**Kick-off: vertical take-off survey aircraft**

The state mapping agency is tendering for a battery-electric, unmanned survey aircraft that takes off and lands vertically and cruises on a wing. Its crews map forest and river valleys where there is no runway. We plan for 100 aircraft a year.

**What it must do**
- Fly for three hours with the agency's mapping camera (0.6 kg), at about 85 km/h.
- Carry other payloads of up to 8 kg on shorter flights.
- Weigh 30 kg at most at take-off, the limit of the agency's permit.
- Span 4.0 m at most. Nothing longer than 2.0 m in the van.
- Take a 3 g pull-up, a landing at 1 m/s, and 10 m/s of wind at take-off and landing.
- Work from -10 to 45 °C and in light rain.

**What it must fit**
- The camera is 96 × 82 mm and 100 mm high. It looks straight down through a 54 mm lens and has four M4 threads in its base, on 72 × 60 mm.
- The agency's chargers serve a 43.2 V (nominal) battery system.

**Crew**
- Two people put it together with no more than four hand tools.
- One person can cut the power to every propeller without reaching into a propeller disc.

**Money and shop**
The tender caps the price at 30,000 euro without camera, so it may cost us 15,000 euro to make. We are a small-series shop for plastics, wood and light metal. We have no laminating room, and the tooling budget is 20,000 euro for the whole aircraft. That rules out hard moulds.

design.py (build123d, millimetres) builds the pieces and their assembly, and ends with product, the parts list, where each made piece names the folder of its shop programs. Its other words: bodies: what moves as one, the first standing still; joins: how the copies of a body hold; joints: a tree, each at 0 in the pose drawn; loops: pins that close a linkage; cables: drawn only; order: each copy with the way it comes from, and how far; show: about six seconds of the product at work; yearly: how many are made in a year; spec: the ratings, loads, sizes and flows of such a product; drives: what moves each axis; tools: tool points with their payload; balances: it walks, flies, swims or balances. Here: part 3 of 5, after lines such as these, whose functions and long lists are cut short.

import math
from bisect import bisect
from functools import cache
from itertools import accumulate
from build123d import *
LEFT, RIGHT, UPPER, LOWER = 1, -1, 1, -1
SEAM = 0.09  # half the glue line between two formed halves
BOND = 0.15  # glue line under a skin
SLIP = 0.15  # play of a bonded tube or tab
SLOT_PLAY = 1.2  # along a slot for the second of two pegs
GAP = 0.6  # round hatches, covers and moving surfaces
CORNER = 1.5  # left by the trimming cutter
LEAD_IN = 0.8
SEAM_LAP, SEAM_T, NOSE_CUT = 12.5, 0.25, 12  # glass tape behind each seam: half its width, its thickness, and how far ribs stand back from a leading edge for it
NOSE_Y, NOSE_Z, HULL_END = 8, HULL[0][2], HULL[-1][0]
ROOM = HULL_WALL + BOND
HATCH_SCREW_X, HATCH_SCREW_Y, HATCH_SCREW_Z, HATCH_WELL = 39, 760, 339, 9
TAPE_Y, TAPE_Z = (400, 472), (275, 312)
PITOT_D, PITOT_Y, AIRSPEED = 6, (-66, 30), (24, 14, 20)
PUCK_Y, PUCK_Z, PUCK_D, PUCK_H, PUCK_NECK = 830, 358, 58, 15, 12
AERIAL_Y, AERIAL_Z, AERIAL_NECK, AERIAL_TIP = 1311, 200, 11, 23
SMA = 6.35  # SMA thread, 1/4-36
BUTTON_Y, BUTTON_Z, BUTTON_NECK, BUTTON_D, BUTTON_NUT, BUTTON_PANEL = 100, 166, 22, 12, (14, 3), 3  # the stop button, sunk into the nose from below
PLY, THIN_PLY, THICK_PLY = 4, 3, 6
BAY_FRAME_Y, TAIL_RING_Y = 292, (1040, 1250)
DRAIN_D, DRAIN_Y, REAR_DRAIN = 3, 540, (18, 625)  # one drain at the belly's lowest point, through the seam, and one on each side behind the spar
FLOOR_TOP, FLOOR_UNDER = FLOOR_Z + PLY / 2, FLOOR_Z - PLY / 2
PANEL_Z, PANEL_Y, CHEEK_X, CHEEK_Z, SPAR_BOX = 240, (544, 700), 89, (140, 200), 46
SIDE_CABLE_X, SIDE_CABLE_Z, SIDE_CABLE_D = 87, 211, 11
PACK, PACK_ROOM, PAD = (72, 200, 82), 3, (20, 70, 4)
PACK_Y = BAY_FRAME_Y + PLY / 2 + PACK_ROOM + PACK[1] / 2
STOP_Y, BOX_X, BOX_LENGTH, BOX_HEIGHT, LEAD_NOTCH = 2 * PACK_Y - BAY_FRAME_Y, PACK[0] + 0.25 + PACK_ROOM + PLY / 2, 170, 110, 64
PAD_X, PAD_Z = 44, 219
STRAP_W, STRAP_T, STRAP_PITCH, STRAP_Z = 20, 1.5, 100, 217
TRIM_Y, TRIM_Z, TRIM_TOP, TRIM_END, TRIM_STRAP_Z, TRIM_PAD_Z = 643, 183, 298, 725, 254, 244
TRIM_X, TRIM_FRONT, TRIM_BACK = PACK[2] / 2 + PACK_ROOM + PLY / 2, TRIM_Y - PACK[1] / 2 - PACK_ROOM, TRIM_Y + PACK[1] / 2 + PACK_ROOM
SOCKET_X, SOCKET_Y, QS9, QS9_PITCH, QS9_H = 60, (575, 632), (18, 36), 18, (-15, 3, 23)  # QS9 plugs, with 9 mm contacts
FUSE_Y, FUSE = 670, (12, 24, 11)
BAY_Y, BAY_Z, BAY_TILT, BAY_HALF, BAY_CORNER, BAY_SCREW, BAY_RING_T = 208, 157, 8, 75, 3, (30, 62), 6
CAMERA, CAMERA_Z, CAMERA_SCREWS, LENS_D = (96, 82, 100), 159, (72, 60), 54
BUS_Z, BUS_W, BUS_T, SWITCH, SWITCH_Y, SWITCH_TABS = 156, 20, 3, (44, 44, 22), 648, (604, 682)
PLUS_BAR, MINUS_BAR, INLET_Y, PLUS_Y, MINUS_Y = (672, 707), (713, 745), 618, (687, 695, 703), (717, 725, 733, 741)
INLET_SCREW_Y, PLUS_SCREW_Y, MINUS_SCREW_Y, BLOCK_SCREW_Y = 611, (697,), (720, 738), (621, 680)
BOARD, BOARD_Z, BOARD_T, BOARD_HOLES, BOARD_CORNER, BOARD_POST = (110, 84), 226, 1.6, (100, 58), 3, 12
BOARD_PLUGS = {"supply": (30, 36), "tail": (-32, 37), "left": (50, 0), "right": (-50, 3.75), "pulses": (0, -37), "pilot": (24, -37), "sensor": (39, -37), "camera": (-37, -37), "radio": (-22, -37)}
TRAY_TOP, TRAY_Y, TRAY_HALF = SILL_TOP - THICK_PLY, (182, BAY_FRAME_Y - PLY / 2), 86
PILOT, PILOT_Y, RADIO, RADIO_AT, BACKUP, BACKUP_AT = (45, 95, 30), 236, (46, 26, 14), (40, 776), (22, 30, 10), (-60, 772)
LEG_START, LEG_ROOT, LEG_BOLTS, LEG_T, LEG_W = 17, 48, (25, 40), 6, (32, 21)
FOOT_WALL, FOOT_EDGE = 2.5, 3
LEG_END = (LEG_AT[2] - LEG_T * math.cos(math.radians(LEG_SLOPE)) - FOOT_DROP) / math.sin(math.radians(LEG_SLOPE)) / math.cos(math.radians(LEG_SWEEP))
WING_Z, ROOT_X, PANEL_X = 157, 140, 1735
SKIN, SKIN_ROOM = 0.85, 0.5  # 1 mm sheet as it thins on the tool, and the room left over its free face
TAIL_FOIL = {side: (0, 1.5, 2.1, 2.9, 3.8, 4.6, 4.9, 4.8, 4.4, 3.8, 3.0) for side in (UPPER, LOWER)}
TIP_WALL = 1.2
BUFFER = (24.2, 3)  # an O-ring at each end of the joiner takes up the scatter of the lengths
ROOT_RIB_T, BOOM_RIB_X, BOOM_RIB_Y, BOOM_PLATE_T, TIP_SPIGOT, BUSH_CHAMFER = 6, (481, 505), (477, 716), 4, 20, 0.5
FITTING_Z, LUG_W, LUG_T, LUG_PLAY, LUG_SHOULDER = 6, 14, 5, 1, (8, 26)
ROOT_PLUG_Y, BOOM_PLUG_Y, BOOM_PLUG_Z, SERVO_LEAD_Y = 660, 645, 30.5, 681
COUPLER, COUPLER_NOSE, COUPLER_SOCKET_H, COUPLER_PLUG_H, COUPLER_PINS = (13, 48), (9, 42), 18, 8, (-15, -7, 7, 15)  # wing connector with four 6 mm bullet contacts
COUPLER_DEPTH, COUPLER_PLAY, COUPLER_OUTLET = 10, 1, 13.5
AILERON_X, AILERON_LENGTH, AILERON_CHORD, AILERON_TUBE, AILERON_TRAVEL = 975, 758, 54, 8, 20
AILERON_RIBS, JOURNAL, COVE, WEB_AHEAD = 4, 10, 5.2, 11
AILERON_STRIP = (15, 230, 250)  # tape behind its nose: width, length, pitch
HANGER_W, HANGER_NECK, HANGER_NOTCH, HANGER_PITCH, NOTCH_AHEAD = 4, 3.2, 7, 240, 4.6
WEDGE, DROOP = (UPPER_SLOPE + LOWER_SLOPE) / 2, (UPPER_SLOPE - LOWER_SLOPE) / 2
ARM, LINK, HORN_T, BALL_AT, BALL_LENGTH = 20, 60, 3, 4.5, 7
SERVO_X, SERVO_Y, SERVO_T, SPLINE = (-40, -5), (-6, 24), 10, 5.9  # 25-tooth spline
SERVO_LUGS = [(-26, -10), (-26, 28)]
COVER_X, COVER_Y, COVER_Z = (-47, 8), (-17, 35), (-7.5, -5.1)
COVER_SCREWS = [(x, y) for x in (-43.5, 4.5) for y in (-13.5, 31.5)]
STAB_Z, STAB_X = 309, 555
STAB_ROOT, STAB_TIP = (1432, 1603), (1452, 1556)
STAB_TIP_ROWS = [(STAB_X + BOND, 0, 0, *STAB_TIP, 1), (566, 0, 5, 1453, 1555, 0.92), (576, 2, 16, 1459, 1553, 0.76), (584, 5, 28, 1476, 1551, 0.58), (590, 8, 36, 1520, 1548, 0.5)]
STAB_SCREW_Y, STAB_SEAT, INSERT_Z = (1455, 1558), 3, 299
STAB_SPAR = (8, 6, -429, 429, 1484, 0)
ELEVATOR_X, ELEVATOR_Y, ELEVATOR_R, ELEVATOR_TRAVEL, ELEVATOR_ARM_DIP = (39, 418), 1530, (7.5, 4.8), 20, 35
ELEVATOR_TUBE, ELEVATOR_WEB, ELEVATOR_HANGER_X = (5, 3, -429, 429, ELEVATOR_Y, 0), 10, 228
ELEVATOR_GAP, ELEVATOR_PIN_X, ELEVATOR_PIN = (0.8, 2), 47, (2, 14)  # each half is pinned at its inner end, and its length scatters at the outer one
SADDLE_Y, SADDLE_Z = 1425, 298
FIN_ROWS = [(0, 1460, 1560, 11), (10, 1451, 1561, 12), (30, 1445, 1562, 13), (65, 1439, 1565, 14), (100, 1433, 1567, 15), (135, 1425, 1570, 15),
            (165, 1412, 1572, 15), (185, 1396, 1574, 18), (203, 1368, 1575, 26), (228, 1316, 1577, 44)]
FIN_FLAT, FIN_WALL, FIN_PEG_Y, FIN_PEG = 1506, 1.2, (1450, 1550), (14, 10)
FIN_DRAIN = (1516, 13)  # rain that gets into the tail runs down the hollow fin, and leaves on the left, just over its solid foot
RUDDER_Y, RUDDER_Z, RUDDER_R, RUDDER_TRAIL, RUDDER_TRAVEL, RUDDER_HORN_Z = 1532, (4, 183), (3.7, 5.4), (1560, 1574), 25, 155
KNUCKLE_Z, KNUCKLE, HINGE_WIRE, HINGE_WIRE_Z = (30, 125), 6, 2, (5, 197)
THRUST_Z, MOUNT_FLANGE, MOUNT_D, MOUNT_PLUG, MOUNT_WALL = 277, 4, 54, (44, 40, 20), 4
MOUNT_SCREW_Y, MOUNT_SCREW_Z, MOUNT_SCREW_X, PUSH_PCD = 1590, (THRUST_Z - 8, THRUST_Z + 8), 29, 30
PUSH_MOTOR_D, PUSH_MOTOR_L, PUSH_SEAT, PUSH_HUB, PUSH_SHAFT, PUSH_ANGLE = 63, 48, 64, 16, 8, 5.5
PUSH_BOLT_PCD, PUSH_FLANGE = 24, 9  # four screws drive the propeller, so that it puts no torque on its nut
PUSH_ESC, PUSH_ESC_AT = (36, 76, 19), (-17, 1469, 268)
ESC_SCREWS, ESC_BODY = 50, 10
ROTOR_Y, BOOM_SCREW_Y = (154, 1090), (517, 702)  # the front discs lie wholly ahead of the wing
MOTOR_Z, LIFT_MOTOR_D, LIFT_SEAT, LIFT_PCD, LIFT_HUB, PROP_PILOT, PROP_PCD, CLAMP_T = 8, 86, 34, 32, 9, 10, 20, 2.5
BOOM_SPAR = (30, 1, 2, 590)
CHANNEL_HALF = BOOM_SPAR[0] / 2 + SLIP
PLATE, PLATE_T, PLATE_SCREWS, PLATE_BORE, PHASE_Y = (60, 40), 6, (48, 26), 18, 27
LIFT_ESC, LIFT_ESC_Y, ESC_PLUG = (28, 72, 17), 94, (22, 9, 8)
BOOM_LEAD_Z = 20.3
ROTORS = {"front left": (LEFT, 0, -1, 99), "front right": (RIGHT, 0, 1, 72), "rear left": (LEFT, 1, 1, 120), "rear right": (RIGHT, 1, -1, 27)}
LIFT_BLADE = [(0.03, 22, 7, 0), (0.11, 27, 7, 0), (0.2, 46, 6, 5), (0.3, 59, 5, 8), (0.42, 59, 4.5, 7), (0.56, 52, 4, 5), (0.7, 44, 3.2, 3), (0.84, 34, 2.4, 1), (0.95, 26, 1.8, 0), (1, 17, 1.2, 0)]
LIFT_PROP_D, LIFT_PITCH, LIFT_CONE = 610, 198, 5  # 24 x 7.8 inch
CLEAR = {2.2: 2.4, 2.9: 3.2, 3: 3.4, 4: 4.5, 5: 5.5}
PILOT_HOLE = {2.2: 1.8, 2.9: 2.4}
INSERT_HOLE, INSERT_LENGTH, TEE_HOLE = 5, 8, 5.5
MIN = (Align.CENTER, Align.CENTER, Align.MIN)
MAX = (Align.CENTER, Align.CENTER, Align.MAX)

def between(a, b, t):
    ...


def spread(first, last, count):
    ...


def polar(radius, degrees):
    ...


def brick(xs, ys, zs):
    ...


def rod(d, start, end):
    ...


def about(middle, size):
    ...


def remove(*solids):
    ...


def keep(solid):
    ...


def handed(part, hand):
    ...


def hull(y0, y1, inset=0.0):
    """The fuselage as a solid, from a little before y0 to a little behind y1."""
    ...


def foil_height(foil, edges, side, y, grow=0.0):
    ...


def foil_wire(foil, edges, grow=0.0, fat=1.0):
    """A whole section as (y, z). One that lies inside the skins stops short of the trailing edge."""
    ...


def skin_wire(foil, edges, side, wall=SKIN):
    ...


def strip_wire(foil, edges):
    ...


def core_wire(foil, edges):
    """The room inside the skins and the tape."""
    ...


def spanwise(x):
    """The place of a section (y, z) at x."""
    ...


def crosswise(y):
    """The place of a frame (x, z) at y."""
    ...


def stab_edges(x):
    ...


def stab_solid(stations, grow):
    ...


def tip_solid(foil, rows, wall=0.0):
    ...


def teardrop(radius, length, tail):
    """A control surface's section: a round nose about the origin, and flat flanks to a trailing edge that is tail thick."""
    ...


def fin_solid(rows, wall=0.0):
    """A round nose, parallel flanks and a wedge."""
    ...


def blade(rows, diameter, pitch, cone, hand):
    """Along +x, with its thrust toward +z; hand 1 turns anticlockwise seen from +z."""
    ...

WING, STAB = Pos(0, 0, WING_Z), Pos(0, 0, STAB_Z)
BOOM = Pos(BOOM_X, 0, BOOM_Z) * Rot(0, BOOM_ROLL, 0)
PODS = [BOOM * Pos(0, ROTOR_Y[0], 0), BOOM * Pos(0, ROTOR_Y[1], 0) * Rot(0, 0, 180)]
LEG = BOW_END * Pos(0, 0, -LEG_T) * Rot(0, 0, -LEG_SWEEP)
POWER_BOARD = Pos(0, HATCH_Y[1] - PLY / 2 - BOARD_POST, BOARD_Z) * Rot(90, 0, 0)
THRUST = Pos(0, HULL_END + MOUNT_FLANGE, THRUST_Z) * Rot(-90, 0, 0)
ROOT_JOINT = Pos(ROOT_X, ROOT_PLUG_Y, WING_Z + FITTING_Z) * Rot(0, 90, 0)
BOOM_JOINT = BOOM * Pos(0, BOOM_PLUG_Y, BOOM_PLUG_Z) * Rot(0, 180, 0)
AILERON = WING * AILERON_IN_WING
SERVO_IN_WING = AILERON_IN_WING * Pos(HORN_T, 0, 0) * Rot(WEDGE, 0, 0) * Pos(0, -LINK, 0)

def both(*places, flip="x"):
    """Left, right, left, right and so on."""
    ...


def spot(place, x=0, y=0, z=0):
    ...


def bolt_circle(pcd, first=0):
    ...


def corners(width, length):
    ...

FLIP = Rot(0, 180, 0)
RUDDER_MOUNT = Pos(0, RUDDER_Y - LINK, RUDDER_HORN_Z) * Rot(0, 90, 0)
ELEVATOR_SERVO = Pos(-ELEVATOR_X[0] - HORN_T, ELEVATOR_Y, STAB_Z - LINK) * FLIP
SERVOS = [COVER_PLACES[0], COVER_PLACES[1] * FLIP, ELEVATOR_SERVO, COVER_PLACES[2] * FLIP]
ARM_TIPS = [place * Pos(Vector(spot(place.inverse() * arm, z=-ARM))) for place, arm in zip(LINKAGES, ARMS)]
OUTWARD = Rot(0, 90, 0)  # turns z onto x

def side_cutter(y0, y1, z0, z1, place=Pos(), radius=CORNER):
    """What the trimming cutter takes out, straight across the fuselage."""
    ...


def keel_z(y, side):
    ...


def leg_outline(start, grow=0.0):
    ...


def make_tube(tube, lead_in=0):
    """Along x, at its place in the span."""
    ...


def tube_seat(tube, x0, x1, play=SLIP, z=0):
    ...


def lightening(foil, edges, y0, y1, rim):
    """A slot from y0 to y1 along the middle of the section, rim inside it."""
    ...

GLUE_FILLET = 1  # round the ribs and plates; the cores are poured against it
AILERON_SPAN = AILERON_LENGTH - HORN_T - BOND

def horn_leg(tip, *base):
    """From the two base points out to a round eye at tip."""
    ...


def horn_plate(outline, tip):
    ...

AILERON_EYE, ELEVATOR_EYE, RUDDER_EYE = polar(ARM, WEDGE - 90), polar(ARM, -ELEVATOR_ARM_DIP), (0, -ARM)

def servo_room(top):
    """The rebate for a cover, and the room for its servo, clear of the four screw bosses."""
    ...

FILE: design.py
def make_motor_plate():
    with BuildPart() as plate:
        with BuildSketch():
            RectangleRounded(*PLATE, 6)
            Circle(PLATE_BORE / 2, mode=Mode.SUBTRACT)
            with Locations(*bolt_circle(LIFT_PCD, 45)):
                Circle(CLEAR[4] / 2, mode=Mode.SUBTRACT)
        extrude(amount=PLATE_T / 2, both=True)
        with Locations(*corners(*PLATE_SCREWS)):
            Hole(2)
    return plate.part


def make_rotor_clamp():
    with BuildPart() as clamp:
        with BuildSketch():
            Circle(15)
            Circle(3, mode=Mode.SUBTRACT)
            with Locations(*bolt_circle(PROP_PCD, 45)):
                Circle(CLEAR[3] / 2, mode=Mode.SUBTRACT)
        extrude(amount=CLAMP_T / 2, both=True)
    return clamp.part


# ---------------------------------------------------------------- Tail

def elevator_radius(x):
    return between(ELEVATOR_R[:1], ELEVATOR_R[1:], (x - ELEVATOR_X[0]) / (ELEVATOR_X[1] - ELEVATOR_X[0]))[0]


# The elevator's notch in the skins: its front corners; and the web ahead of it
ELEVATOR_NOTCH = [(ELEVATOR_X[0] - ELEVATOR_GAP[0], ELEVATOR_Y - 5.6), (ELEVATOR_X[1] + ELEVATOR_GAP[1], ELEVATOR_Y - 4.6)]
STAB_WEB_Y, STAB_HOLE, STAB_FOOT, STAB_SPIGOT = ELEVATOR_Y - ELEVATOR_WEB, 8.5, (40, 12), 10
STAB_END_RIB_X, STAB_CORE_X = (ELEVATOR_NOTCH[1][0], STAB_SPAR[3] + 1), (ELEVATOR_NOTCH[0][0] + 0.05, STAB_X - STAB_SPIGOT)


def make_stab_skin(side):  # both come off one tool; the lower one is turned over
    with BuildPart() as skin:
        add(Solid.make_loft([spanwise(x) * skin_wire(TAIL_FOIL, stab_edges(x), UPPER) for x in (-STAB_X, 0, STAB_X)], ruled=True))
        with BuildSketch() as notch:
            Polygon(*ELEVATOR_NOTCH, *((x, STAB_ROOT[1] + 10) for x, _ in ELEVATOR_NOTCH[::-1]), align=None)
            fillet(notch.vertices(), 1)
            mirror(about=Plane.YZ)
            with Locations(*[(0, y) for y in STAB_SCREW_Y]):
                if side == UPPER:
                    Circle(STAB_HOLE / 2)
                else:
                    RectangleRounded(*(size + 2 * GAP for size in STAB_FOOT), 1)
        extrude(amount=20, both=True, mode=Mode.SUBTRACT)
    return skin.part


def make_stab_block():
    half = ELEVATOR_NOTCH[0][0]
    with BuildPart() as block:
        add(stab_solid((-half, 0, half), -0.05))
        with BuildSketch():
            for x0, y0, y1 in ((23, 1442, 1461), (7, 1464, 1476), (7, 1493, 1522), (7, 1538, 1549)):
                with GridLocations(x0 + half - 3.5, 0, 2, 1), Locations((0, (y0 + y1) / 2)):
                    RectangleRounded(half - 3.5 - x0, y1 - y0, 4)
        extrude(amount=20, both=True, mode=Mode.SUBTRACT)
        remove(tube_seat(STAB_SPAR, -half, half), tube_seat(ELEVATOR_TUBE, -half, half, 0.3))
        with BuildSketch():  # two wide feet, which stand on the tail block
            with Locations(*[(0, y) for y in STAB_SCREW_Y]):
                RectangleRounded(*STAB_FOOT, 2)
        extrude(amount=INSERT_Z - STAB_Z)
        with Locations(*[(0, y, STAB_SEAT) for y in STAB_SCREW_Y]):
            Cylinder(STAB_HOLE / 2, 10, align=MIN, mode=Mode.SUBTRACT)
            Hole(CLEAR[4] / 2)
    return block.part


def make_stab_strip():  # behind the seam of the leading edge
    with BuildPart() as strip:
        add(Solid.make_loft([spanwise(x) * strip_wire(TAIL_FOIL, stab_edges(x)) for x in spread(*STAB_CORE_X, 3)]))
    return strip.part


def make_stab_core():  # poured like the wings'
    x0, x1 = STAB_END_RIB_X
    with BuildPart() as core:
        add(Solid.make_loft([spanwise(x) * core_wire(TAIL_FOIL, stab_edges(x)) for x in spread(*STAB_CORE_X, 3)]))
        remove(brick((0, x1), (STAB_WEB_Y - THIN_PLY / 2 - 0.05, HULL_END + 10), (-20, 20)), brick(about((x0 + x1) / 2, x1 - x0 + GLUE_FILLET), (stab_edges(x1)[0] + NOSE_CUT - 0.05, HULL_END), (-20, 20)), tube_seat(STAB_SPAR, 0, x1, 0.1))
    return core.part


def make_stab_web():
    ends = [(x, foil_height(TAIL_FOIL, stab_edges(x), UPPER, STAB_WEB_Y + THIN_PLY / 2) - 0.05) for x in (ELEVATOR_NOTCH[0][0] + 0.05, ELEVATOR_NOTCH[1][0] - 0.05)]
    with BuildPart() as web:
        with BuildSketch():
            Polygon(*((x, -z) for x, z in ends), *ends[::-1], align=None)
        extrude(amount=THIN_PLY / 2, both=True)
    return web.part


def make_stab_end_rib():  # the elevator's outer bearing
    x0, x1 = STAB_END_RIB_X
    with BuildPart() as rib:
        add(stab_solid((x0, x1), -0.05))
        keep(brick((0, STAB_X), (stab_edges(x1)[0] + NOSE_CUT, HULL_END), (-20, 20)))
        remove(tube_seat(STAB_SPAR, x0, x1), tube_seat(ELEVATOR_TUBE, x0, x1, 0.3))
    return rib.part


@cache
def make_stab_tip(hand=LEFT):
    if hand == RIGHT:
        return mirror(make_stab_tip(), Plane.YZ)
    with BuildPart() as tip:
        add(tip_solid(TAIL_FOIL, STAB_TIP_ROWS))
        with BuildSketch(Plane.YZ.offset(STAB_X + BOND)):  # spigot
            add(Face(foil_wire(TAIL_FOIL, STAB_TIP, -0.05)))
        extrude(amount=-STAB_SPIGOT)
        with BuildSketch(Plane.YZ.offset(STAB_X + BOND - STAB_SPIGOT)):  # it is hollow
            add(lightening(TAIL_FOIL, STAB_TIP, STAB_TIP[0] + 14, STAB_TIP[0] + 36, TIP_WALL))
            add(lightening(TAIL_FOIL, STAB_TIP, STAB_TIP[0] + 46, STAB_TIP[0] + 72, TIP_WALL))
        extrude(amount=STAB_SPIGOT + 13, mode=Mode.SUBTRACT)
    return tip.part


def make_elevator(hand):
    def body(x0, x1, wall):
        return Solid.make_loft([spanwise(x) * teardrop(elevator_radius(x) - wall, stab_edges(x)[1] + 0.8 - ELEVATOR_Y - 9 * wall, 2 - 1.4 * wall) for x in (x0, x1)], ruled=True)
    x0, x1 = ELEVATOR_X
    with BuildPart() as elevator:
        add(body(x0, x1, 0))
        middle = ELEVATOR_HANGER_X
        remove(*(body(a, b, 1) for a, b in ((x0 + 14, middle - 90), (middle - 86, middle - 6), (middle + 6, middle + 90), (middle + 94, x1 - 8))))  # four cells
        remove(rod(ELEVATOR_TUBE[0] + SLIP, (x0, 0, 0), (x1, 0, 0)), brick(about(middle, HANGER_NOTCH), (-10, ELEVATOR_TUBE[0]), (-10, 10)))
        with Locations((ELEVATOR_PIN_X, 0)):
            Hole(ELEVATOR_PIN[0] / 2 + 0.05)
        if hand == RIGHT:  # seat of the horn
            remove(brick((x0, x0 + HORN_T + 0.1), (4 - SLIP, 24), (-10, 3 + SLIP)))
    return handed(elevator.part, hand)


def make_elevator_tube():  # its two cross holes set both halves in line
    with BuildPart() as tube:
        add(make_tube(ELEVATOR_TUBE))
        with GridLocations(2 * ELEVATOR_PIN_X, 0, 2, 1):
            Hole(ELEVATOR_PIN[0] / 2 + 0.025)
    return tube.part


def make_elevator_horn():
    with BuildSketch() as outline:
        add(horn_leg(ELEVATOR_EYE, (4, 3), (23.8, 3)))
    return horn_plate(outline.sketch, ELEVATOR_EYE)


def make_rudder_horn():
    with BuildSketch() as outline:
        add(horn_leg(RUDDER_EYE, (4, 2), (18, 2)))
    return horn_plate(outline.sketch, RUDDER_EYE)


def rudder_radius(z):
    return between(RUDDER_R[:1], RUDDER_R[1:], (z - RUDDER_Z[0]) / (RUDDER_Z[1] - RUDDER_Z[0]))[0]


def make_rudder():
    with BuildPart() as rudder:
        add(Solid.make_loft([Pos(0, 0, z) * Rot(0, 0, 90) * teardrop(r, trail - RUDDER_Y, 1.6) for z, r, trail in zip(RUDDER_Z, RUDDER_R, RUDDER_TRAIL)], ruled=True))
        remove(*(brick((-10, 10), (-10, 3.6), about(z, KNUCKLE + GAP)) for z in KNUCKLE_Z), rod(HINGE_WIRE + 0.3, (0, 0, 0), (0, 0, RUDDER_Z[1])))
        remove(brick((-10, 2 + SLIP), (0, 18.2), (RUDDER_HORN_Z - HORN_T - 0.1, RUDDER_HORN_Z + 0.1)))  # seat of the horn, open to the wire's bore
    return rudder.part


def make_hinge_wire():
    with BuildPart() as wire:
        Cylinder(HINGE_WIRE / 2, HINGE_WIRE_Z[1] - HINGE_WIRE_Z[0], align=MIN)
    return wire.part


def make_fin():
    top, servo = RUDDER_Z[1] + GAP, RUDDER_MOUNT * mirror(servo_room(SERVO_T / 2 + 0.5), Plane.YZ)
    with BuildPart() as room:
        add(fin_solid(FIN_ROWS, FIN_WALL))
        keep(brick((-30, 30), (1300, RUDDER_Y - 10), (12, FIN_ROWS[-1][0] - 1)))
        remove(hull(FIN_ROWS[-1][1] - 10, HULL_END - 10, -BOND - FIN_WALL), rod(FIN_PEG[0] + 4, (0, FIN_PEG_Y[0], 198), (0, FIN_PEG_Y[0], 240)))
        remove(*(RUDDER_MOUNT * rod(8, (-x, y, -10), (-x, y, 10)) for x, y in COVER_SCREWS), RUDDER_MOUNT * brick((-COVER_X[1] - 3, -COVER_X[0] + 3), (COVER_Y[0] - 3, COVER_Y[1] + 3), (-10, -3)))
    with BuildPart() as fin:
        add(fin_solid(FIN_ROWS))
        remove(hull(FIN_ROWS[-1][1] - 10, HULL_END - 10, -BOND))
        remove(room.part)
        remove(brick((-30, 30), (RUDDER_Y - 4, HULL_END), (-1, top)), Solid.make_cone(rudder_radius(-1) + GAP, rudder_radius(top) + GAP, top + 1, Plane((0, RUDDER_Y, -1))))
        for z in KNUCKLE_Z:
            with BuildSketch(Plane.XY.offset(z)):
                with Locations((0, RUDDER_Y)):
                    Circle(2.8)
                    Rectangle(3, 8, align=(Align.CENTER, Align.MAX))
            extrude(amount=KNUCKLE / 2, both=True)
        add([rod(d, (0, y, 205), (0, y, keel_z(y, LOWER) + 6)) for d, y in zip(FIN_PEG, FIN_PEG_Y)])
        remove(servo, rod(HINGE_WIRE + 0.1, (0, RUDDER_Y, 0), (0, RUDDER_Y, HINGE_WIRE_Z[1])), rod(6, (0, FIN_PEG_Y[0], 190), (0, FIN_PEG_Y[0], 240)))
        remove(rod(DRAIN_D, (0, *FIN_DRAIN), (30, *FIN_DRAIN)))
    return fin.part


def make_tail_block():  # carries stabiliser, fin, elevator servo, controller and motor
    span, y0, socket = (SADDLE_Y - 5, HULL_END), SADDLE_Y + BOND, HULL_END - MOUNT_PLUG[2] - 1
    shelf, web = STAB_Z - LINK - SERVO_T / 2, PUSH_ESC_AT[0]
    lugs, esc_screws = [spot(ELEVATOR_SERVO, x, y)[:2] for x, y in SERVO_LUGS], about(PUSH_ESC_AT[1], ESC_SCREWS)
    with BuildPart() as saddle:
        add(hull(*span))
        keep(side_cutter(y0, HULL_END + 10, SADDLE_Z + BOND, 330) & brick((-50, 50), (SADDLE_Y, HULL_END), (SADDLE_Z, STAB_Z - 0.3)))
        remove(STAB * stab_solid((-60, 0, 60), SKIN + SEAM + SKIN_ROOM))
    with BuildPart() as block:
        add([brick((-50, 50), (y0, HULL_END), (SADDLE_Z - 4, SADDLE_Z + BOND)), brick((-50, 50), (y0, y0 + 3), (200, SADDLE_Z + 3)), brick((-50, 50), (socket, HULL_END), (200, SADDLE_Z)),
             brick((web, web + 3), (y0, 1510), (shelf - 4, SADDLE_Z)), brick((-28, 8), (1507, socket), (shelf - 4, shelf))])
        with BuildSketch(Plane.YZ):  # keel
            Polygon((y0, 200), (socket, 200), (socket, keel_z(socket, LOWER) + 6), (y0, keel_z(y0, LOWER) + 6), align=None)
        extrude(amount=10, both=True)
        add([rod(11, (0, y, INSERT_Z - 13), (0, y, SADDLE_Z)) for y in STAB_SCREW_Y] + [rod(6, (x, y, shelf), (x, y, shelf + 4)) for x, y in lugs]
            + [rod(8, (web, y, PUSH_ESC_AT[2]), (web + 9, y, PUSH_ESC_AT[2])) for y in esc_screws])
        keep(hull(*span, ROOM))
        add(saddle.part)
        with BuildSketch(Plane.XZ.offset(-y0)):  # way for the leads
            with Locations((0, 260)):
                RectangleRounded(56, 52, 12)
        extrude(amount=-3, mode=Mode.SUBTRACT)
        with BuildSketch(Plane.XZ.offset(-HULL_END)):  # socket for the motor mount; under it the air leaves
            with Locations((0, THRUST_Z)):
                RectangleRounded(MOUNT_PLUG[0] + 0.3, MOUNT_PLUG[1] + 0.3, 6)
            with Locations((0, 240)):
                SlotOverall(30, 12)
        extrude(amount=HULL_END - socket, mode=Mode.SUBTRACT)
        with BuildSketch(Plane.XY.offset(200)):  # the fin's rear peg stands in a slot
            with Locations((0, FIN_PEG_Y[1])):
                SlotOverall(FIN_PEG[1] + SLIP + SLOT_PLAY, FIN_PEG[1] + SLIP, rotation=90)
        extrude(amount=32, mode=Mode.SUBTRACT)
        with BuildSketch(Plane.XY.offset(INSERT_Z)):  # seats for the stabiliser's feet
            for y, play in zip(STAB_SCREW_Y, (0, SLOT_PLAY)):
                with Locations((0, y)):
                    RectangleRounded(STAB_FOOT[0] + GAP, STAB_FOOT[1] + GAP + play, 2)
        extrude(amount=STAB_Z - INSERT_Z, mode=Mode.SUBTRACT)
        remove(brick((-12, 19), (1468, 1545), (SADDLE_Z - 5, STAB_Z)), rod(FIN_PEG[0] + SLIP, (0, FIN_PEG_Y[0], 200), (0, FIN_PEG_Y[0], 232)),
               *(rod(INSERT_HOLE, (0, y, INSERT_Z - 11), (0, y, STAB_Z)) for y in STAB_SCREW_Y),
               *(rod(d, (x, y, z0), (x, y, z1)) for x, y in lugs for d, z0, z1 in ((PILOT_HOLE[2.2], shelf - 2, shelf + 4), (6, SADDLE_Z - 5, STAB_Z))),
               *(rod(PILOT_HOLE[2.9], (web, y, PUSH_ESC_AT[2]), (web + 9, y, PUSH_ESC_AT[2])) for y in esc_screws),
               *(rod(d, (s * x, MOUNT_SCREW_Y, z), (s * 50, MOUNT_SCREW_Y, z)) for s in (LEFT, RIGHT) for z in MOUNT_SCREW_Z for d, x in ((CLEAR[4], 10), (8.5, MOUNT_SCREW_X))))
    return block.part


MOUNT_BORE, MOUNT_CORNERS = 16, (7, 4.5)

def make_motor_mount():  # the motor's face lies on z = 0
    width, height, length = MOUNT_PLUG
    with BuildPart() as mount:
        Cylinder(MOUNT_D / 2, MOUNT_FLANGE, align=MAX)
        with BuildSketch(Plane.XY.offset(-MOUNT_FLANGE)):
            RectangleRounded(width, height, MOUNT_CORNERS[0])
            RectangleRounded(width - 2 * MOUNT_WALL, height - 2 * MOUNT_WALL, MOUNT_CORNERS[1], mode=Mode.SUBTRACT)
        extrude(amount=-length)
        chamfer(mount.faces().sort_by(Axis.Z)[0].outer_wire().edges(), 0.5)
        Hole(MOUNT_BORE / 2)
        with Locations(*bolt_circle(PUSH_PCD, 45)):
            Hole(CLEAR[4] / 2)
        remove(*(rod(4, (-width, THRUST_Z - z, MOUNT_SCREW_Y - HULL_END - MOUNT_FLANGE), (width, THRUST_Z - z, MOUNT_SCREW_Y - HULL_END - MOUNT_FLANGE)) for z in MOUNT_SCREW_Z))
    return mount.part


def make_propeller_washer():
    with BuildPart() as washer:
        with BuildSketch():
            Circle(17)
            Circle(PUSH_SHAFT / 2 + 0.2, mode=Mode.SUBTRACT)
            with Locations(*bolt_circle(PUSH_BOLT_PCD, 45)):
                Circle(CLEAR[3] / 2, mode=Mode.SUBTRACT)
        extrude(amount=CLAMP_T / 2, both=True)
    return washer.part


# ---------------------------------------------------------------- Bought pieces

# Heads: diameter, height, size of the key
HEADS = {("ISO4762", 3): (5.5, 3, 2.5), ("ISO4762", 4): (7, 4, 3), ("ISO4762", 5): (8.5, 5, 4), ("ISO7380", 3): (5.7, 1.65, 2), ("ISO7380", 4): (7.6, 2.2, 2.5),
         ("ISO7380", 5): (9.5, 2.75, 3), ("TAPPING", 2.2): (4.2, 1.83, 2.2), ("TAPPING", 2.9): (5.5, 2.41, 3)}
SCREWS = {"Hatch screw": ("ISO4762", 4, 55), "Bay screw": ("ISO4762", 4, 12), "Camera screw": ("ISO4762", 4, 12), "Bow screw": ("ISO7380", 5, 30), "Leg bolt": ("ISO7380", 5, 20),
          "Bus screw": ("TAPPING", 2.9, 9.5), "Block screw": ("TAPPING", 2.9, 9.5), "Floor screw": ("TAPPING", 2.9, 13), "Standoff screw": ("ISO7380", 3, 8), "Wing lock screw": ("ISO4762", 4, 25),
          "Boom screw": ("ISO4762", 5, 16), "Stabiliser screw": ("ISO4762", 4, 20), "Lift motor screw": ("ISO4762", 4, 12), "Plate screw": ("ISO4762", 4, 8),
          "Rotor screw": ("ISO7380", 3, 16), "Controller screw": ("TAPPING", 2.9, 16), "Heat plate screw": ("ISO7380", 3, 6), "Cruise motor screw": ("ISO4762", 4, 12), "Mount screw": ("ISO7380", 4, 12), "Pusher screw": ("ISO7380", 3, 25),
          "Cover screw": ("TAPPING", 2.2, 9.5), "Servo screw": ("TAPPING", 2.2, 6.5), "Arm screw": ("ISO7380", 3, 6), "Link screw": ("ISO7380", 3, 10)}
# Locks: a nylon patch on screws that are undone in the field or lie near ABS, which thread lock would crack
LOCKS = {**dict.fromkeys(("Hatch screw", "Bay screw", "Bow screw", "Wing lock screw", "Boom screw", "Stabiliser screw", "Plate screw", "Heat plate screw", "Rotor screw", "Mount screw", "Pusher screw"), " with nylon patch"),
         **dict.fromkeys(("Lift motor screw", "Cruise motor screw", "Standoff screw", "Arm screw", "Link screw"), " with thread lock")}
NUTS = {5: (8, 4.7, 6.2), 8: (13, 6.8, 9.2)}  # ISO 7040: across flats, hexagon, height
WASHER, PLATE_WASHER, WAVE_WASHER = (5.3, 10, 1), (4.3, 9, 0.8), (4.3, 9, 0.5)


def lathe(*profile):
    """Turns (radius, z) about z."""
    with BuildSketch(Plane.XZ) as section:
        Polygon(*profile, align=None)
    revolve(section.sketch, Axis.Z)


def make_screw(standard, d, length):
    head, height, key = HEADS[standard, d]
    crown = {"ISO4762": [(1, 0.9), (0.9, 1)], "ISO7380": [(1, 0.15), (0.9, 0.4), (0.7, 0.75), (0.45, 1)], "TAPPING": [(1, 0.55), (0.87, 0.82), (0.66, 1)]}[standard]
    point = [(0.1 * d, -length), (d / 2, 0.8 * d - length)] if standard == "TAPPING" else [(0.39 * d, -length), (d / 2, 0.12 * d - length)]
    with BuildPart() as screw:
        lathe((0, -length), *point, (d / 2, 0), (head / 2, 0), *((r * head / 2, z * height) for r, z in crown), (0, height))
        with BuildSketch(Plane.XY.offset(height)):
            if standard == "TAPPING":
                Rectangle(key, 0.5)
                Rectangle(0.5, key)
            else:
                RegularPolygon(key / 2, 6, major_radius=False)
        extrude(amount=-0.55 * height, mode=Mode.SUBTRACT)
    return screw.part


def hexagon(flats, z0, z1):
    with BuildSketch(Plane.XY.offset(z0)) as section:
        RegularPolygon(flats / 2, 6, major_radius=False)
    extrude(section.sketch, z1 - z0)


def make_lock_nut(d):
    flats, height, top = NUTS[d]
    with BuildPart() as nut:
        hexagon(flats, 0, height)
        lathe((0, height), (0.47 * flats, height), (0.4 * flats, top), (0, top))
        Hole(d / 2)
    return nut.part


def make_ring(bore, outside, z0, z1):
    """Washers, inserts and bearings."""
    with BuildPart() as part:
        lathe((bore / 2, z0), (outside / 2, z0), (outside / 2, z1), (bore / 2, z1))
    return part.part


TEE_FLANGE, TEE_BARREL = (15, 1.1), (5.3, 6.9)


def make_tee_nut():
    with BuildPart() as nut:
        Cylinder(TEE_FLANGE[0] / 2, TEE_FLANGE[1], align=MIN)
        Cylinder(TEE_BARREL[0] / 2, TEE_BARREL[1], align=MAX)
        Hole(2)
    return nut.part


def make_dowel(d, length):
    with BuildPart() as pin:
        Cylinder(d / 2, length, align=MIN)
        chamfer(pin.edges().filter_by(GeomType.CIRCLE), d / 10)
    return pin.part


def make_buffer():
    with BuildPart() as buffer:
        Torus(sum(BUFFER) / 2, BUFFER[1] / 2)
    return buffer.part


def rounded_block(size, radius, z0=0.0):
    with BuildSketch(Plane.XY.offset(z0)) as plan:
        RectangleRounded(size[0], size[1], radius)
    extrude(plan.sketch, size[2])


BEARING_Z, BEARING = (2, 20), (12, 24, 6)  # 6901


def make_lift_stator():
    (_, seat, width), (low, high) = BEARING, BEARING_Z
    with BuildPart() as stator:
        lathe((seat / 2, 0), (38, 0), (38, 3), (23, 3), (23, 7.5), (14, 7.5), (14, high + width), (seat / 2, high + width), (seat / 2, high), (10, high), (10, low + width), (seat / 2, low + width))
        with Locations(*bolt_circle(LIFT_PCD, 45)):
            Cylinder(2, 7, align=MIN, mode=Mode.SUBTRACT)
    return stator.part


def make_winding(bore, outside, z0, z1, slots):
    root = 0.34 * outside
    with BuildPart() as winding:
        lathe((bore / 2, z0 + 3), (root + 1, z0 + 3), (root + 1, z1 - 3), (bore / 2, z1 - 3))
        with BuildSketch(Plane.XY.offset(z0)):
            with PolarLocations(root, slots):
                Rectangle(outside / 2 - root - 0.3, 5.4 * root / slots, align=(Align.MIN, Align.CENTER))
        extrude(amount=z1 - z0)
    return winding.part


def make_lift_bell():
    rim, shaft, top = LIFT_MOTOR_D / 2, BEARING[0] / 2 - 0.02, BEARING_Z[1] + BEARING[2]
    with BuildPart() as bell:
        lathe((0, 0.5), (7.5, 0.5), (7.5, BEARING_Z[0] - 0.05), (shaft, BEARING_Z[0] - 0.05), (shaft, top + 0.05), (7.5, top + 0.05), (7.5, 27), (18, 27), (rim - 3, 23.5), (rim - 3, 22),
              (rim, 22), (rim, 25), (rim - 3, 27), (18, 31), (16, LIFT_SEAT), (PROP_PILOT / 2, LIFT_SEAT), (PROP_PILOT / 2, LIFT_SEAT + 3.5), (PROP_PILOT / 2 - 0.5, LIFT_SEAT + 4), (0, LIFT_SEAT + 4))
        with BuildSketch(Plane.XY.offset(22)):  # cooling slots
            with PolarLocations(30, 8):
                SlotOverall(12, 3)
        extrude(amount=10, mode=Mode.SUBTRACT)
        with Locations(*[(x, y, LIFT_SEAT) for x, y in bolt_circle(PROP_PCD, 45)]):
            Hole(1.5, 6)
    return bell.part


def make_propeller(rows, diameter, pitch, cone, hand, hub, bore, holes=()):
    with BuildPart() as propeller:
        Cylinder(hub[0] / 2, hub[1])
        with PolarLocations(0, 2):
            add(blade(rows, diameter, pitch, cone, hand))
        Hole(bore / 2 + 0.03)
        for hole in holes:
            with Locations(hole):
                Hole(1.6)
    return propeller.part


def make_lift_propeller(hand):
    return make_propeller(LIFT_BLADE, LIFT_PROP_D, LIFT_PITCH, LIFT_CONE, hand, (32, LIFT_HUB), PROP_PILOT, bolt_circle(PROP_PCD, 45))


PUSH_TUBE, PUSH_BORE, PUSH_END = 22, 10, PUSH_SEAT + 31


def make_cruise_stator():
    with BuildPart() as stator:
        lathe((0, 0), (27, 0), (PUSH_MOTOR_D / 2, 5), (PUSH_MOTOR_D / 2, 9), (PUSH_TUBE / 2, 9), (PUSH_TUBE / 2, PUSH_MOTOR_L - 4), (PUSH_BORE / 2, PUSH_MOTOR_L - 4), (PUSH_BORE / 2, 8), (8, 8), (8, 4), (0, 4))
        with Locations(*bolt_circle(PUSH_PCD, 45)):
            Cylinder(2, 9, align=MIN, mode=Mode.SUBTRACT)
    return stator.part


def make_cruise_rotor():
    rim, shaft, end = PUSH_MOTOR_D / 2, PUSH_BORE / 2 - 0.02, PUSH_MOTOR_L
    with BuildPart() as rotor:
        lathe((0, 5), (7, 5), (7, 7.95), (shaft, 7.95), (shaft, end - 3.95), (rim - 4, end - 3.95), (rim - 4, 10), (rim, 10), (rim, end - 2), (rim - 6, end + 3), (14, end + 5),
              (14, PUSH_SEAT - PUSH_FLANGE - 1), (16, PUSH_SEAT - PUSH_FLANGE), (16, PUSH_SEAT), (PUSH_SHAFT / 2, PUSH_SEAT), (PUSH_SHAFT / 2, PUSH_END - 0.8), (PUSH_SHAFT / 2 - 0.8, PUSH_END), (0, PUSH_END))
        with Locations((0, 0, end + 5)):  # cooling holes
            with PolarLocations(21, 6):
                Cylinder(4, 10, align=MAX, mode=Mode.SUBTRACT)
        with Locations(*[(x, y, PUSH_SEAT) for x, y in bolt_circle(PUSH_BOLT_PCD, 45)]):
            Cylinder(1.5, PUSH_FLANGE - 1, align=MAX, mode=Mode.SUBTRACT)
    return rotor.part


ESC_ENDS = [Pos(0, 0, LIFT_ESC[2] / 2) * Rot(0, 0, turn) * Pos(0, LIFT_ESC[1] / 2, 0) * Rot(-90, 0, 0) for turn in (0, 180)]  # supply, phases
ESC_THREAD = 6


def make_lift_controller():  # it stands on its heat plate, and has a socket at each end
    with BuildPart() as controller:
        rounded_block(LIFT_ESC, 2)
        chamfer(controller.edges().group_by(Axis.Z)[0], 0.8)
        with GridLocations(0, ESC_SCREWS, 1, 2):
            Cylinder(1.5, ESC_THREAD, align=MIN, mode=Mode.SUBTRACT)
        remove(*(end * make_controller_plug(0) for end in ESC_ENDS))
    return controller.part


def make_cruise_controller():
    """A speed controller under its finned heat sink."""
    width, length, height = PUSH_ESC
    with BuildPart() as controller:
        rounded_block((width, length, ESC_BODY), 3)
        with BuildSketch(Plane.XY.offset(ESC_BODY)):
            with GridLocations((width - 2) / 8, 0, 9, 1):
                Rectangle(1.6, length - 6)
            with GridLocations(0, ESC_SCREWS, 1, 2):
                Circle(5.5, mode=Mode.SUBTRACT)
        extrude(amount=height - ESC_BODY)
        with GridLocations(0, ESC_SCREWS, 1, 2):
            Hole(CLEAR[2.9] / 2)
    return controller.part


def make_controller_plug(grip=0.04):
    width, height, length = ESC_PLUG
    with BuildPart() as plug:
        rounded_block((width, height, length), 1.5)
        keyed_nose(width - 3 + grip, height - 2 + grip, -7, 0)
    return plug.part


def make_servo_case():
    with BuildPart() as case:
        add(brick(SERVO_X, SERVO_Y, about(0, SERVO_T)))
        chamfer(case.edges().filter_by(Axis.X), 0.8)
        with BuildSketch():
            with Locations((SERVO_LUGS[0][0], sum(SERVO_Y) / 2)):
                SlotCenterToCenter(SERVO_LUGS[1][1] - SERVO_LUGS[0][1], 6, rotation=90)
            with Locations(*SERVO_LUGS):
                Circle(CLEAR[2.2] / 2, mode=Mode.SUBTRACT)
        extrude(amount=1, both=True)
        remove(rod(SPLINE + 0.06, (SERVO_X[1], 0, 0), (SERVO_X[1] - 5, 0, 0)), rod(8.5, (SERVO_X[1] - 2, 0, 0), (SERVO_X[1] - 4, 0, 0)))
    return case.part


def spline_teeth(grow):
    Polygon(*(polar(SPLINE / 2 - 0.3 * (k % 2) + grow, 7.2 * k) for k in range(50)), align=None)


def make_servo_output():
    with BuildPart() as output:
        add([rod(SPLINE, (-HORN_T, 0, 0), (SERVO_X[1] - 4.8, 0, 0)), rod(8, (SERVO_X[1] - 2.05, 0, 0), (SERVO_X[1] - 3.95, 0, 0))])
        with BuildSketch(Plane.YZ.offset(-HORN_T)):
            spline_teeth(0)
        extrude(amount=HORN_T - 1)
        remove(rod(3, (0, 0, 0), (-7, 0, 0)))
    return output.part


def make_servo_arm():
    with BuildPart() as arm:
        with BuildSketch(Plane.YZ):
            Circle(4.5)
            with Locations((0, -ARM / 2)):
                SlotCenterToCenter(ARM, 6.5, rotation=90)
            Circle(1.6, mode=Mode.SUBTRACT)
            with Locations((0, -ARM)):
                Circle(1.5, mode=Mode.SUBTRACT)
        extrude(amount=-HORN_T)
        with BuildSketch(Plane.YZ.offset(-HORN_T)):
            spline_teeth(0.02)
        extrude(amount=HORN_T - 1, mode=Mode.SUBTRACT)
    return arm.part


BALL, LINK_SHANK, ROD_LENGTH = 6, 18, 40


def make_link_ball():
    with BuildPart() as ball:
        Cylinder(2.2, BALL_LENGTH, align=MIN)
        with Locations((0, 0, BALL_AT)):
            Sphere(BALL / 2)
        Hole(1.55)
    return ball.part


def make_link_end():
    with BuildPart() as end:
        Cylinder(4.3, 3.4)
        add([brick((-2, 2), (3, 9), (-1.7, 1.7)), rod(5.4, (0, 7, 0), (0, LINK_SHANK, 0))])
        Sphere(BALL / 2 + 0.03, mode=Mode.SUBTRACT)
        remove(rod(3, (0, 9, 0), (0, LINK_SHANK, 0)))
    return end.part


def make_pushrod():
    with BuildPart() as pushrod:
        Cylinder(1.5, ROD_LENGTH, align=MAX)
    return pushrod.part


def keyed_nose(width, length, z0, z1, mode=Mode.ADD):
    """A plug's nose, with two corners cut so that it goes in one way only."""
    with BuildSketch(Plane.XY.offset(z0)) as section:
        Rectangle(width, length)
        chamfer(section.vertices().group_by(Axis.Y)[-1], 2.5)
    extrude(section.sketch, z1 - z0, mode=mode)


def make_wing_socket():
    with BuildPart() as socket:
        rounded_block((*COUPLER, COUPLER_SOCKET_H), CORNER, -COUPLER_SOCKET_H)
        keyed_nose(*(size + COUPLER_PLAY for size in COUPLER_NOSE), -COUPLER_DEPTH - 0.5, 0, Mode.SUBTRACT)
    return socket.part


def make_wing_plug(height=COUPLER_PLUG_H):
    with BuildPart() as plug:
        rounded_block((*COUPLER, height), CORNER)
        keyed_nose(*COUPLER_NOSE, -COUPLER_DEPTH, 0)
        chamfer(plug.edges().group_by(Axis.Z)[0], LEAD_IN)
    return plug.part


def make_pack_socket():
    back, face, _ = QS9_H
    with BuildPart() as socket:
        rounded_block((*QS9, -back), 1, back)
        rounded_block((QS9[0] + 4, QS9[1] + 8, face), 2)
        keyed_nose(QS9[0] - 2, QS9[1] - 2, -8, face, Mode.SUBTRACT)
    return socket.part


def make_pack_plug():
    _, face, top = QS9_H
    with BuildPart() as plug:
        rounded_block((*QS9, top - face), 2, face)
        keyed_nose(QS9[0] - 1.96, QS9[1] - 1.96, -7.5, face)
    return plug.part


def make_box(size, radius):  # radio, backup supply and airspeed sensor
    with BuildPart() as box:
        rounded_block(size, radius)
        chamfer(box.edges().group_by(Axis.Z)[-1], 0.8)
    return box.part


def make_pack():  # a webbing handle lies flat in its top
    with BuildPart() as pack:
        rounded_block(PACK, 4)
        chamfer(pack.edges().group_by(Axis.Z)[0], 2)
        with Locations((0, 0, PACK[2])):
            Box(STRAP_W + 30, 120, 5, align=MAX, mode=Mode.SUBTRACT)
            Box(STRAP_W, 120, STRAP_T, align=MAX)
    return pack.part


def make_strap(inside, cheek, bar, rise):
    """Each end goes through a cheek's slot and round the bar above it, and is hooked to itself."""
    with BuildPart() as strap:
        with BuildSketch(Plane.XZ):
            with Locations((inside, -STRAP_T)):
                Rectangle(cheek + STRAP_T - inside, bar + 2 * STRAP_T, align=(Align.MIN, Align.MIN))
                Rectangle(STRAP_T, rise + 2 * STRAP_T, align=(Align.MIN, Align.MIN))
            with Locations((0, rise)):
                Rectangle(inside, STRAP_T, align=(Align.MIN, Align.MIN))
            with Locations((inside + STRAP_T, 0)):
                Rectangle(cheek - inside - STRAP_T, bar, align=(Align.MIN, Align.MIN), mode=Mode.SUBTRACT)
            mirror(about=Plane.YZ)
        extrude(amount=STRAP_W / 2, both=True)
        add(brick((-10, 10), about(0, STRAP_W + 4), (rise + 0.5, rise + 4)))  # buckle
    return strap.part


def make_main_switch():  # about the underside of the bars
    with BuildPart() as switch:
        rounded_block(SWITCH, 3, FLOOR_TOP + 3 - BUS_Z)
        add([brick(about(0, BUS_W), (0, y - SWITCH_Y), (z, z + BUS_T)) for y, z in zip(SWITCH_TABS, (0, BUS_T))])
        with Locations((0, INLET_SCREW_Y - SWITCH_Y)):
            Hole(CLEAR[3] / 2)
    return switch.part


def make_fuse_holder():
    width, length, depth = FUSE
    with BuildPart() as holder:
        rounded_block(FUSE, 1, -depth)
        rounded_block((width + 4, length + 4, 12), 2)
    return holder.part


def make_button():
    with BuildPart() as button:
        lathe((0, -2.5), (4.5, -2.5), (4.5, -1.5), (6.5, -1.5), (7, 0), (BUTTON_D / 2, 0), (BUTTON_D / 2, 12), (5, 12), (5, 22), (0, 22))
    return button.part


def make_autopilot():
    width, length, height = PILOT
    with BuildPart() as pilot:
        rounded_block((width, length, 18), 4)
        rounded_block((38, 38, height), 3)
        chamfer(pilot.edges().group_by(Axis.Z)[-1], 1.5)
    return pilot.part


def make_camera():
    with BuildPart() as camera:
        rounded_block(CAMERA, 8)
        lathe((0, -14), (LENS_D / 2 - 4, -14), (LENS_D / 2 - 3, -17), (LENS_D / 2, -17), (LENS_D / 2, 0), (0, 0))
        with Locations(*corners(*CAMERA_SCREWS)):
            Cylinder(2, 8, align=MIN, mode=Mode.SUBTRACT)
    return camera.part


def make_puck():
    with BuildPart() as puck:
        lathe((0, 0), (PUCK_D / 2 - 5, 0), (PUCK_D / 2, 5), (PUCK_D / 2, 10), (PUCK_D / 2 - 9, PUCK_H), (0, PUCK_H))
        fillet(puck.edges().group_by(Axis.Z)[-1], 12)
        with Locations((0, -10, PUCK_H - 1)):  # safety switch
            Cylinder(4, 2, align=MIN)
    return puck.part


def make_aerial_socket():
    with BuildPart() as socket:
        hexagon(8, 6, 9)
        lathe((0, -9), (SMA / 2, -9), (SMA / 2, 6), (2, 9), (2, 17), (0, 17))
    return socket.part


def make_nut(d, flats, height):
    with BuildPart() as nut:
        hexagon(flats, 0, height)
        Hole(d / 2)
    return nut.part


def make_aerial():
    tip = AERIAL_TIP - AERIAL_Z
    with BuildPart() as aerial:
        lathe((0, tip), (3, tip), (4, tip + 2), (5.5, -36), (5.5, -24), (4, -23), (4, -17), (5, -16), (5, -3), (SMA / 2, -3), (SMA / 2, -9), (0, -9))
    return aerial.part


def make_pitot():
    length = PITOT_Y[1] - PITOT_Y[0]
    with BuildPart() as pitot:
        lathe((0, 8), (0.8, 8), (0.8, 0), (1.5, 0), (PITOT_D / 2 - 0.5, 2), (PITOT_D / 2, 5), (PITOT_D / 2, length), (0, length))
        remove(rod(1, (-PITOT_D, 0, 20), (PITOT_D, 0, 20)))  # static ports
    return pitot.part


def make_tape():
    with BuildPart() as tape:
        add(hull(*TAPE_Y, -0.35))
        keep(brick((-ROOT_X, 0), TAPE_Y, TAPE_Z))
        remove(hull(*TAPE_Y, -0.05))
    return tape.part


def make_foot():
    with BuildPart() as foot:
        with BuildSketch():
            with Locations((LEG_END, 0)):
                Circle(LEG_W[1] / 2 + FOOT_WALL)
                Rectangle(14, LEG_W[1] + 2 * FOOT_WALL, align=(Align.MAX, Align.CENTER))
        extrude(amount=LEG_T / 2 + FOOT_WALL, both=True)
        fillet(foot.edges().filter_by(Axis.Z, reverse=True).filter_by(lambda edge: edge.center().X > LEG_END - 13), FOOT_EDGE)
        extrude(leg_outline(LEG_END - 15), LEG_T / 2, both=True, mode=Mode.SUBTRACT)
    return foot.part


# ---------------------------------------------------------------- Where the copies stand

SIDES = (LEFT, RIGHT)
OVER = Rot(180, 0, 0)
BOARD_SPOTS = [POWER_BOARD * Pos(x, y, 0) for x, y in corners(*BOARD_HOLES)]
HATCH_SPOTS = [(side * HATCH_SCREW_X, HATCH_SCREW_Y) for side in SIDES]
BAY_SPOTS = corners(2 * BAY_SCREW[0], 2 * BAY_SCREW[1])
PACKS = [Pos(side * (PACK[0] + 0.5) / 2, PACK_Y, FLOOR_TOP + level * PACK[2]) for level in (0, 1) for side in SIDES]
PANEL_TOP, PAD_STAND = PANEL_Z + THIN_PLY, (PLY + PAD[2]) / 2
PACK_JOINTS = [Pos(side * SOCKET_X, y, PANEL_TOP) for y in SOCKET_Y for side in SIDES]
# Pads: on the bay frame, the pack stop, the pack cheeks, the trim cheeks and the trim post
PADS = [*(Pos(side * PAD_X, 0, PAD_Z) * crosswise(y) for y in (BAY_FRAME_Y + PAD_STAND, STOP_Y - PAD_STAND) for side in SIDES),
        *(Pos(0, y, z) * spanwise(side * (x - PAD_STAND)) for x, y, z in ((BOX_X, PACK_Y, PAD_Z), (TRIM_X, TRIM_Y, TRIM_PAD_Z)) for side in SIDES), Pos(0, 0, TRIM_PAD_Z) * crosswise(TRIM_BACK - PAD[2] / 2)]
LEGS, BOOMS, MOTOR_PODS = both(LEG, flip="z"), both(BOOM), both(*PODS)
MOTORS = [pod * Pos(0, 0, MOTOR_Z) for pod in MOTOR_PODS]
BELLS = [motor * Rot(0, 0, angle) for motor, (*_, angle) in zip(MOTORS, ROTORS.values())]
LIFT_CONTROLLERS = [pod * Pos(0, LIFT_ESC_Y, -CHANNEL_HALF) for pod in MOTOR_PODS]
CRUISE_CONTROLLER = Pos(PUSH_ESC_AT) * Rot(0, -90, 0)
PUSHER = THRUST * Rot(0, 0, PUSH_ANGLE)
WING_JOINTS = both(ROOT_JOINT, BOOM_JOINT)
BOOM_PLATE_X = (BOOM_RIB_X[0] - BOOM_PLATE_T / 2, BOOM_RIB_X[1] + BOOM_PLATE_T / 2)
AILERON_RIB_X = spread(HORN_T + THIN_PLY / 2 + 0.1, AILERON_LENGTH - 2, AILERON_RIBS)
AILERON_HANGERS = both(*(AILERON * Pos(x, 0, 0) * Rot(DROOP, 0, 0) for x in about(AILERON_LENGTH - AILERON_SPAN / 2, HANGER_PITCH)))
AILERON_SKINS = [AILERON * Pos(AILERON_LENGTH - AILERON_SPAN / 2, 0, side * SEAM) * turn for side, turn in ((UPPER, Pos()), (LOWER, FLIP))]
AILERON_STRIPS = both(*(AILERON * Pos(AILERON_LENGTH - AILERON_SPAN / 2 + k * AILERON_STRIP[2], 0, 0) for k in (-1, 0, 1)))
AILERON_SPAR = (AILERON_TUBE, AILERON_TUBE - 2, -JOURNAL, AILERON_LENGTH + JOURNAL, 0, 0)
ELEVATOR_HINGE, RUDDER_HINGE = STAB * Pos(0, ELEVATOR_Y, 0), Pos(0, RUDDER_Y, 0)
BALLS = [tip * Pos(0, y, 0) * OUTWARD for y in (0, LINK) for tip in ARM_TIPS]  # on the four arms, then on the four horns
LINK_ENDS = [tip * Pos(BALL_AT, y, 0) * OUTWARD * Rot(0, 0, turn) for y, turn in ((0, 0), (LINK, 180)) for tip in ARM_TIPS]
COVER_HANDS = (LEFT, RIGHT, RIGHT)
SERVO_SCREWS = [servo * Pos(x, y, up) * Rot(90 - 90 * up, 0, 0) for servo, up in zip(SERVOS, (1, -1, -1, -1)) for x, y in SERVO_LUGS]


def tubes(tube, place=WING):
    """A tube's place in the left wing, and in the right one."""
    return [place * Pos(0, *tube[4:]) * turn for turn in (Pos(), FLIP)]


def ribs(*xs, place=WING):
    return both(*(place * spanwise(x) for x in xs), flip="z")


# ---------------------------------------------------------------- Leads

RED, BLACK, GREY, HOSE = "red rubber", "black rubber", "grey plastic", "clear"
HEAVY, MAIN, BRANCH, PHASE, FINE, CORE, LOOM, THIN = 6.3, 5.3, 4.4, 4, 2.5, 1.4, 3, 2  # 8, 10, 12, 12, 18 and 22 AWG; signal leads


def lead(d, finish, *corners, place=Pos(), side=LEFT):
    """A cable by its corners, each rounded as widely as its legs allow."""
    points = [Vector(side * x, y, z) for x, y, z in (spot(place, *corner) for corner in corners)]
    ways = [(b - a).normalized() for a, b in zip(points, points[1:])]
    turns = [0, *(math.tan(math.radians(a.get_angle(b)) / 2) for a, b in zip(ways, ways[1:])), 0]
    room = [((b - a).length - 0.2) / (turns[k] + turns[k + 1] + 1e-9) for k, (a, b) in enumerate(zip(points, points[1:]))]
    through = [(points[0], ways[0])]
    for k in range(1, len(ways)):
        reach = turns[k] * min(8 * d, room[k - 1], room[k])
        through += [(points[k] - ways[k - 1] * reach, ways[k - 1]), (points[k] + ways[k] * reach, ways[k])]
    through.append((points[-1], ways[-1]))
    through = [pair for k, pair in enumerate(through) if k == len(through) - 1 or (k == 0 or (pair[0] - through[k - 1][0]).length > 1) and (k == 0 or (pair[0] - points[-1]).length > 1)]
    return {"d": d, "finish": finish, "through": [["airframe", [round(v, 2) for v in at], [round(v, 4) for v in way]] for at, way in through]}


def servo_lead(*corners, side=LEFT):
    """Plus, minus and pulse, side by side."""
    shift = CORE / 2
    return [lead(CORE, colour, *corners, place=Pos(offset), side=side) for colour, offset in ((RED, (shift, -shift, 0)), (BLACK, (0, shift, -shift)), (GREY, (-shift, 0, shift)))]


def board_plug(name, shift=0):
    """Where a lead leaves the board, and a point clear of its parts."""
    x, y = BOARD_PLUGS[name]
    return [spot(POWER_BOARD, x + shift, y, z) for z in (BOARD_T, 20)]


def bar_edge(y, side=LEFT):
    return side * BUS_W / 2, y, BUS_Z + BUS_T / 2


def side_way(side, seat, y0, y1):
    """Along the shell, through the frames' side holes, in one of five seats."""
    dx, dz = polar(3.3, 72 * seat)
    return [(side * (SIDE_CABLE_X + dx), y, SIDE_CABLE_Z + dz) for y in (y0, y1)]


def to_pilot(side, seat, y):
    """From the wing's root to the autopilot, up through a window of the tray."""
    top = TRAY_TOP + 9
    start, end = side_way(side, seat, 640, BAY_FRAME_Y - 16)
    return start, end, (side * 56, y, 262 + seat), (side * 44, y, top), (side * PILOT[0] / 2, y, top)


def power_leads(side):
    """From the packs of one side, which are in series, to the main switch and the minus bar; and from the bars to that wing's two controllers."""
    (low_minus, low_plus), (high_minus, high_plus) = (about(y, QS9_PITCH) for y in SOCKET_Y)
    back, top = (PANEL_TOP + QS9_H[k] for k in (0, 2))
    x, pack, gap, wing, bar = SOCKET_X, PACK_Y + PACK[1] / 2, TRIM_FRONT - PLY - 3.5, WING_Z + FITTING_Z, BUS_Z + BUS_T / 2
    routes = [(HEAVY, BLACK, (24, pack, 205), (24, gap, 205), (24, gap, 305), (x, low_minus, 305), (x, low_minus, top)),
              (HEAVY, RED, (12, pack, 205), (12, gap, 205), (12, gap, 320), (x, low_plus, 320), (x, low_plus, top)),
              (HEAVY, BLACK, (66, pack, 299), (70, 590, 299), (x, high_minus, 299), (x, high_minus, top)),
              (HEAVY, RED, (62, pack, 305), (70, 590, 308), (x, high_plus, 308), (x, high_plus, top)),
              (HEAVY, RED, (x, low_plus, back), (x, low_plus, 208), (x, high_minus, 208), (x, high_minus, back)),
              (HEAVY, BLACK, (x, low_minus, back), (x, low_minus, 197), (71, 596, 197), (72, 690, 190), (66, MINUS_Y[2], bar), bar_edge(MINUS_Y[2])),
              (HEAVY, RED, (x, high_plus, back), (x, high_plus, 195), (58, INLET_Y, bar), bar_edge(INLET_Y)),
              (BRANCH, RED, (x + 4, high_plus + 5.5, back), (x + 4, high_plus + 5.5, 213), (x + 2, FUSE_Y + 7, 213), (x + 2, FUSE_Y + 7, PANEL_TOP - FUSE[2]))]
    for k, (pin, y, colour) in enumerate(zip(COUPLER_PINS, (*PLUS_Y[:2], *MINUS_Y[:2]), (RED, RED, BLACK, BLACK))):
        root, end = ROOT_PLUG_Y + pin, spot(BOOM, -COUPLER[0] / 2, BOOM_PLUG_Y + pin, BOOM_PLUG_Z + COUPLER_OUTLET)
        routes += [(MAIN, colour, bar_edge(y), (32 + 3 * k, y, bar), (92 + 3 * k, root, wing), (ROOT_X - COUPLER_SOCKET_H, root, wing)),
                   (MAIN, colour, (ROOT_X + COUPLER_PLUG_H, root, wing), (330, root, wing), (430, *end[1:]), end)]
    return [lead(*route, side=side) for route in routes]


def wing_leads(side):
    """Pulses for the aileron and the two controllers, and all that runs in the boom."""
    wing, servo, middle = WING_Z + FITTING_Z, WING * SERVO_IN_WING, sum(SERVO_Y) / 2
    socket, level = spot(BOOM, -COUPLER[0] / 2, BOOM_PLUG_Y, BOOM_PLUG_Z + COUPLER_OUTLET), LIFT_ESC[2] / 2 - CHANNEL_HALF
    plug, inlet = [(abs(x), y, z) for x, y, z in board_plug("left" if side == LEFT else "right")], spot(servo, COVER_X[0], middle, 4.5)
    leads = [lead(LOOM, GREY, *plug, (72, 750, 226), (92, 700, 186), (96, ROOT_PLUG_Y, 174), (108, ROOT_PLUG_Y, wing), (ROOT_X - COUPLER_SOCKET_H, ROOT_PLUG_Y, wing), side=side),
             lead(THIN, GREY, (ROOT_X + COUPLER_PLUG_H, ROOT_PLUG_Y, wing), (330, ROOT_PLUG_Y, wing), (430, *socket[1:]), socket, side=side)]
    leads += servo_lead((ROOT_X + COUPLER_PLUG_H, SERVO_LEAD_Y, wing), (530, SERVO_LEAD_Y, wing), (620, inlet[1], wing), (inlet[0] - 50, inlet[1], wing), inlet, spot(servo, SERVO_X[0], middle, 3), side=side)
    for pod, rotor_y, post_y, way in zip(PODS, ROTOR_Y, BOOM_SCREW_Y, (1, -1)):  # from each end of the plug, past a post and along the top of the tube, clear of its sawn end, down into the motor arm
        reach, start, end = LIFT_ESC[1] / 2 + ESC_PLUG[2], BOOM_PLUG_Y - way * COUPLER[1] / 2, rotor_y + way * (ROTOR_Y[1] - ROTOR_Y[0] - BOOM_SPAR[3]) / 2
        near, far = rotor_y + way * (LIFT_ESC_Y + reach), LIFT_ESC_Y - reach
        for d, colour, x, wide, lift, z in ((MAIN, RED, 3, 9, 0, 19.5), (MAIN, BLACK, -3, -9, 0, 19.5), (THIN, GREY, 0, 7.4, 3, 22.2)):
            leads.append(lead(d, colour, (x, start, BOOM_LEAD_Z + lift), (x, start - way * 5, BOOM_LEAD_Z + lift), (wide, post_y + way * 7, BOOM_LEAD_Z + lift), (wide, post_y - way * 12, BOOM_LEAD_Z + lift),
                              (x, post_y - way * 70, z), (x, end - way * 14, z), (x, near + way * 13, level + lift), (x, near, level + lift), place=BOOM, side=side))
        leads += [lead(PHASE, BLACK, (x, far, level), (x, PHASE_Y, level), (x, PHASE_Y, MOTOR_Z), place=pod, side=side) for x in (-5, 0, 5)]
    return leads
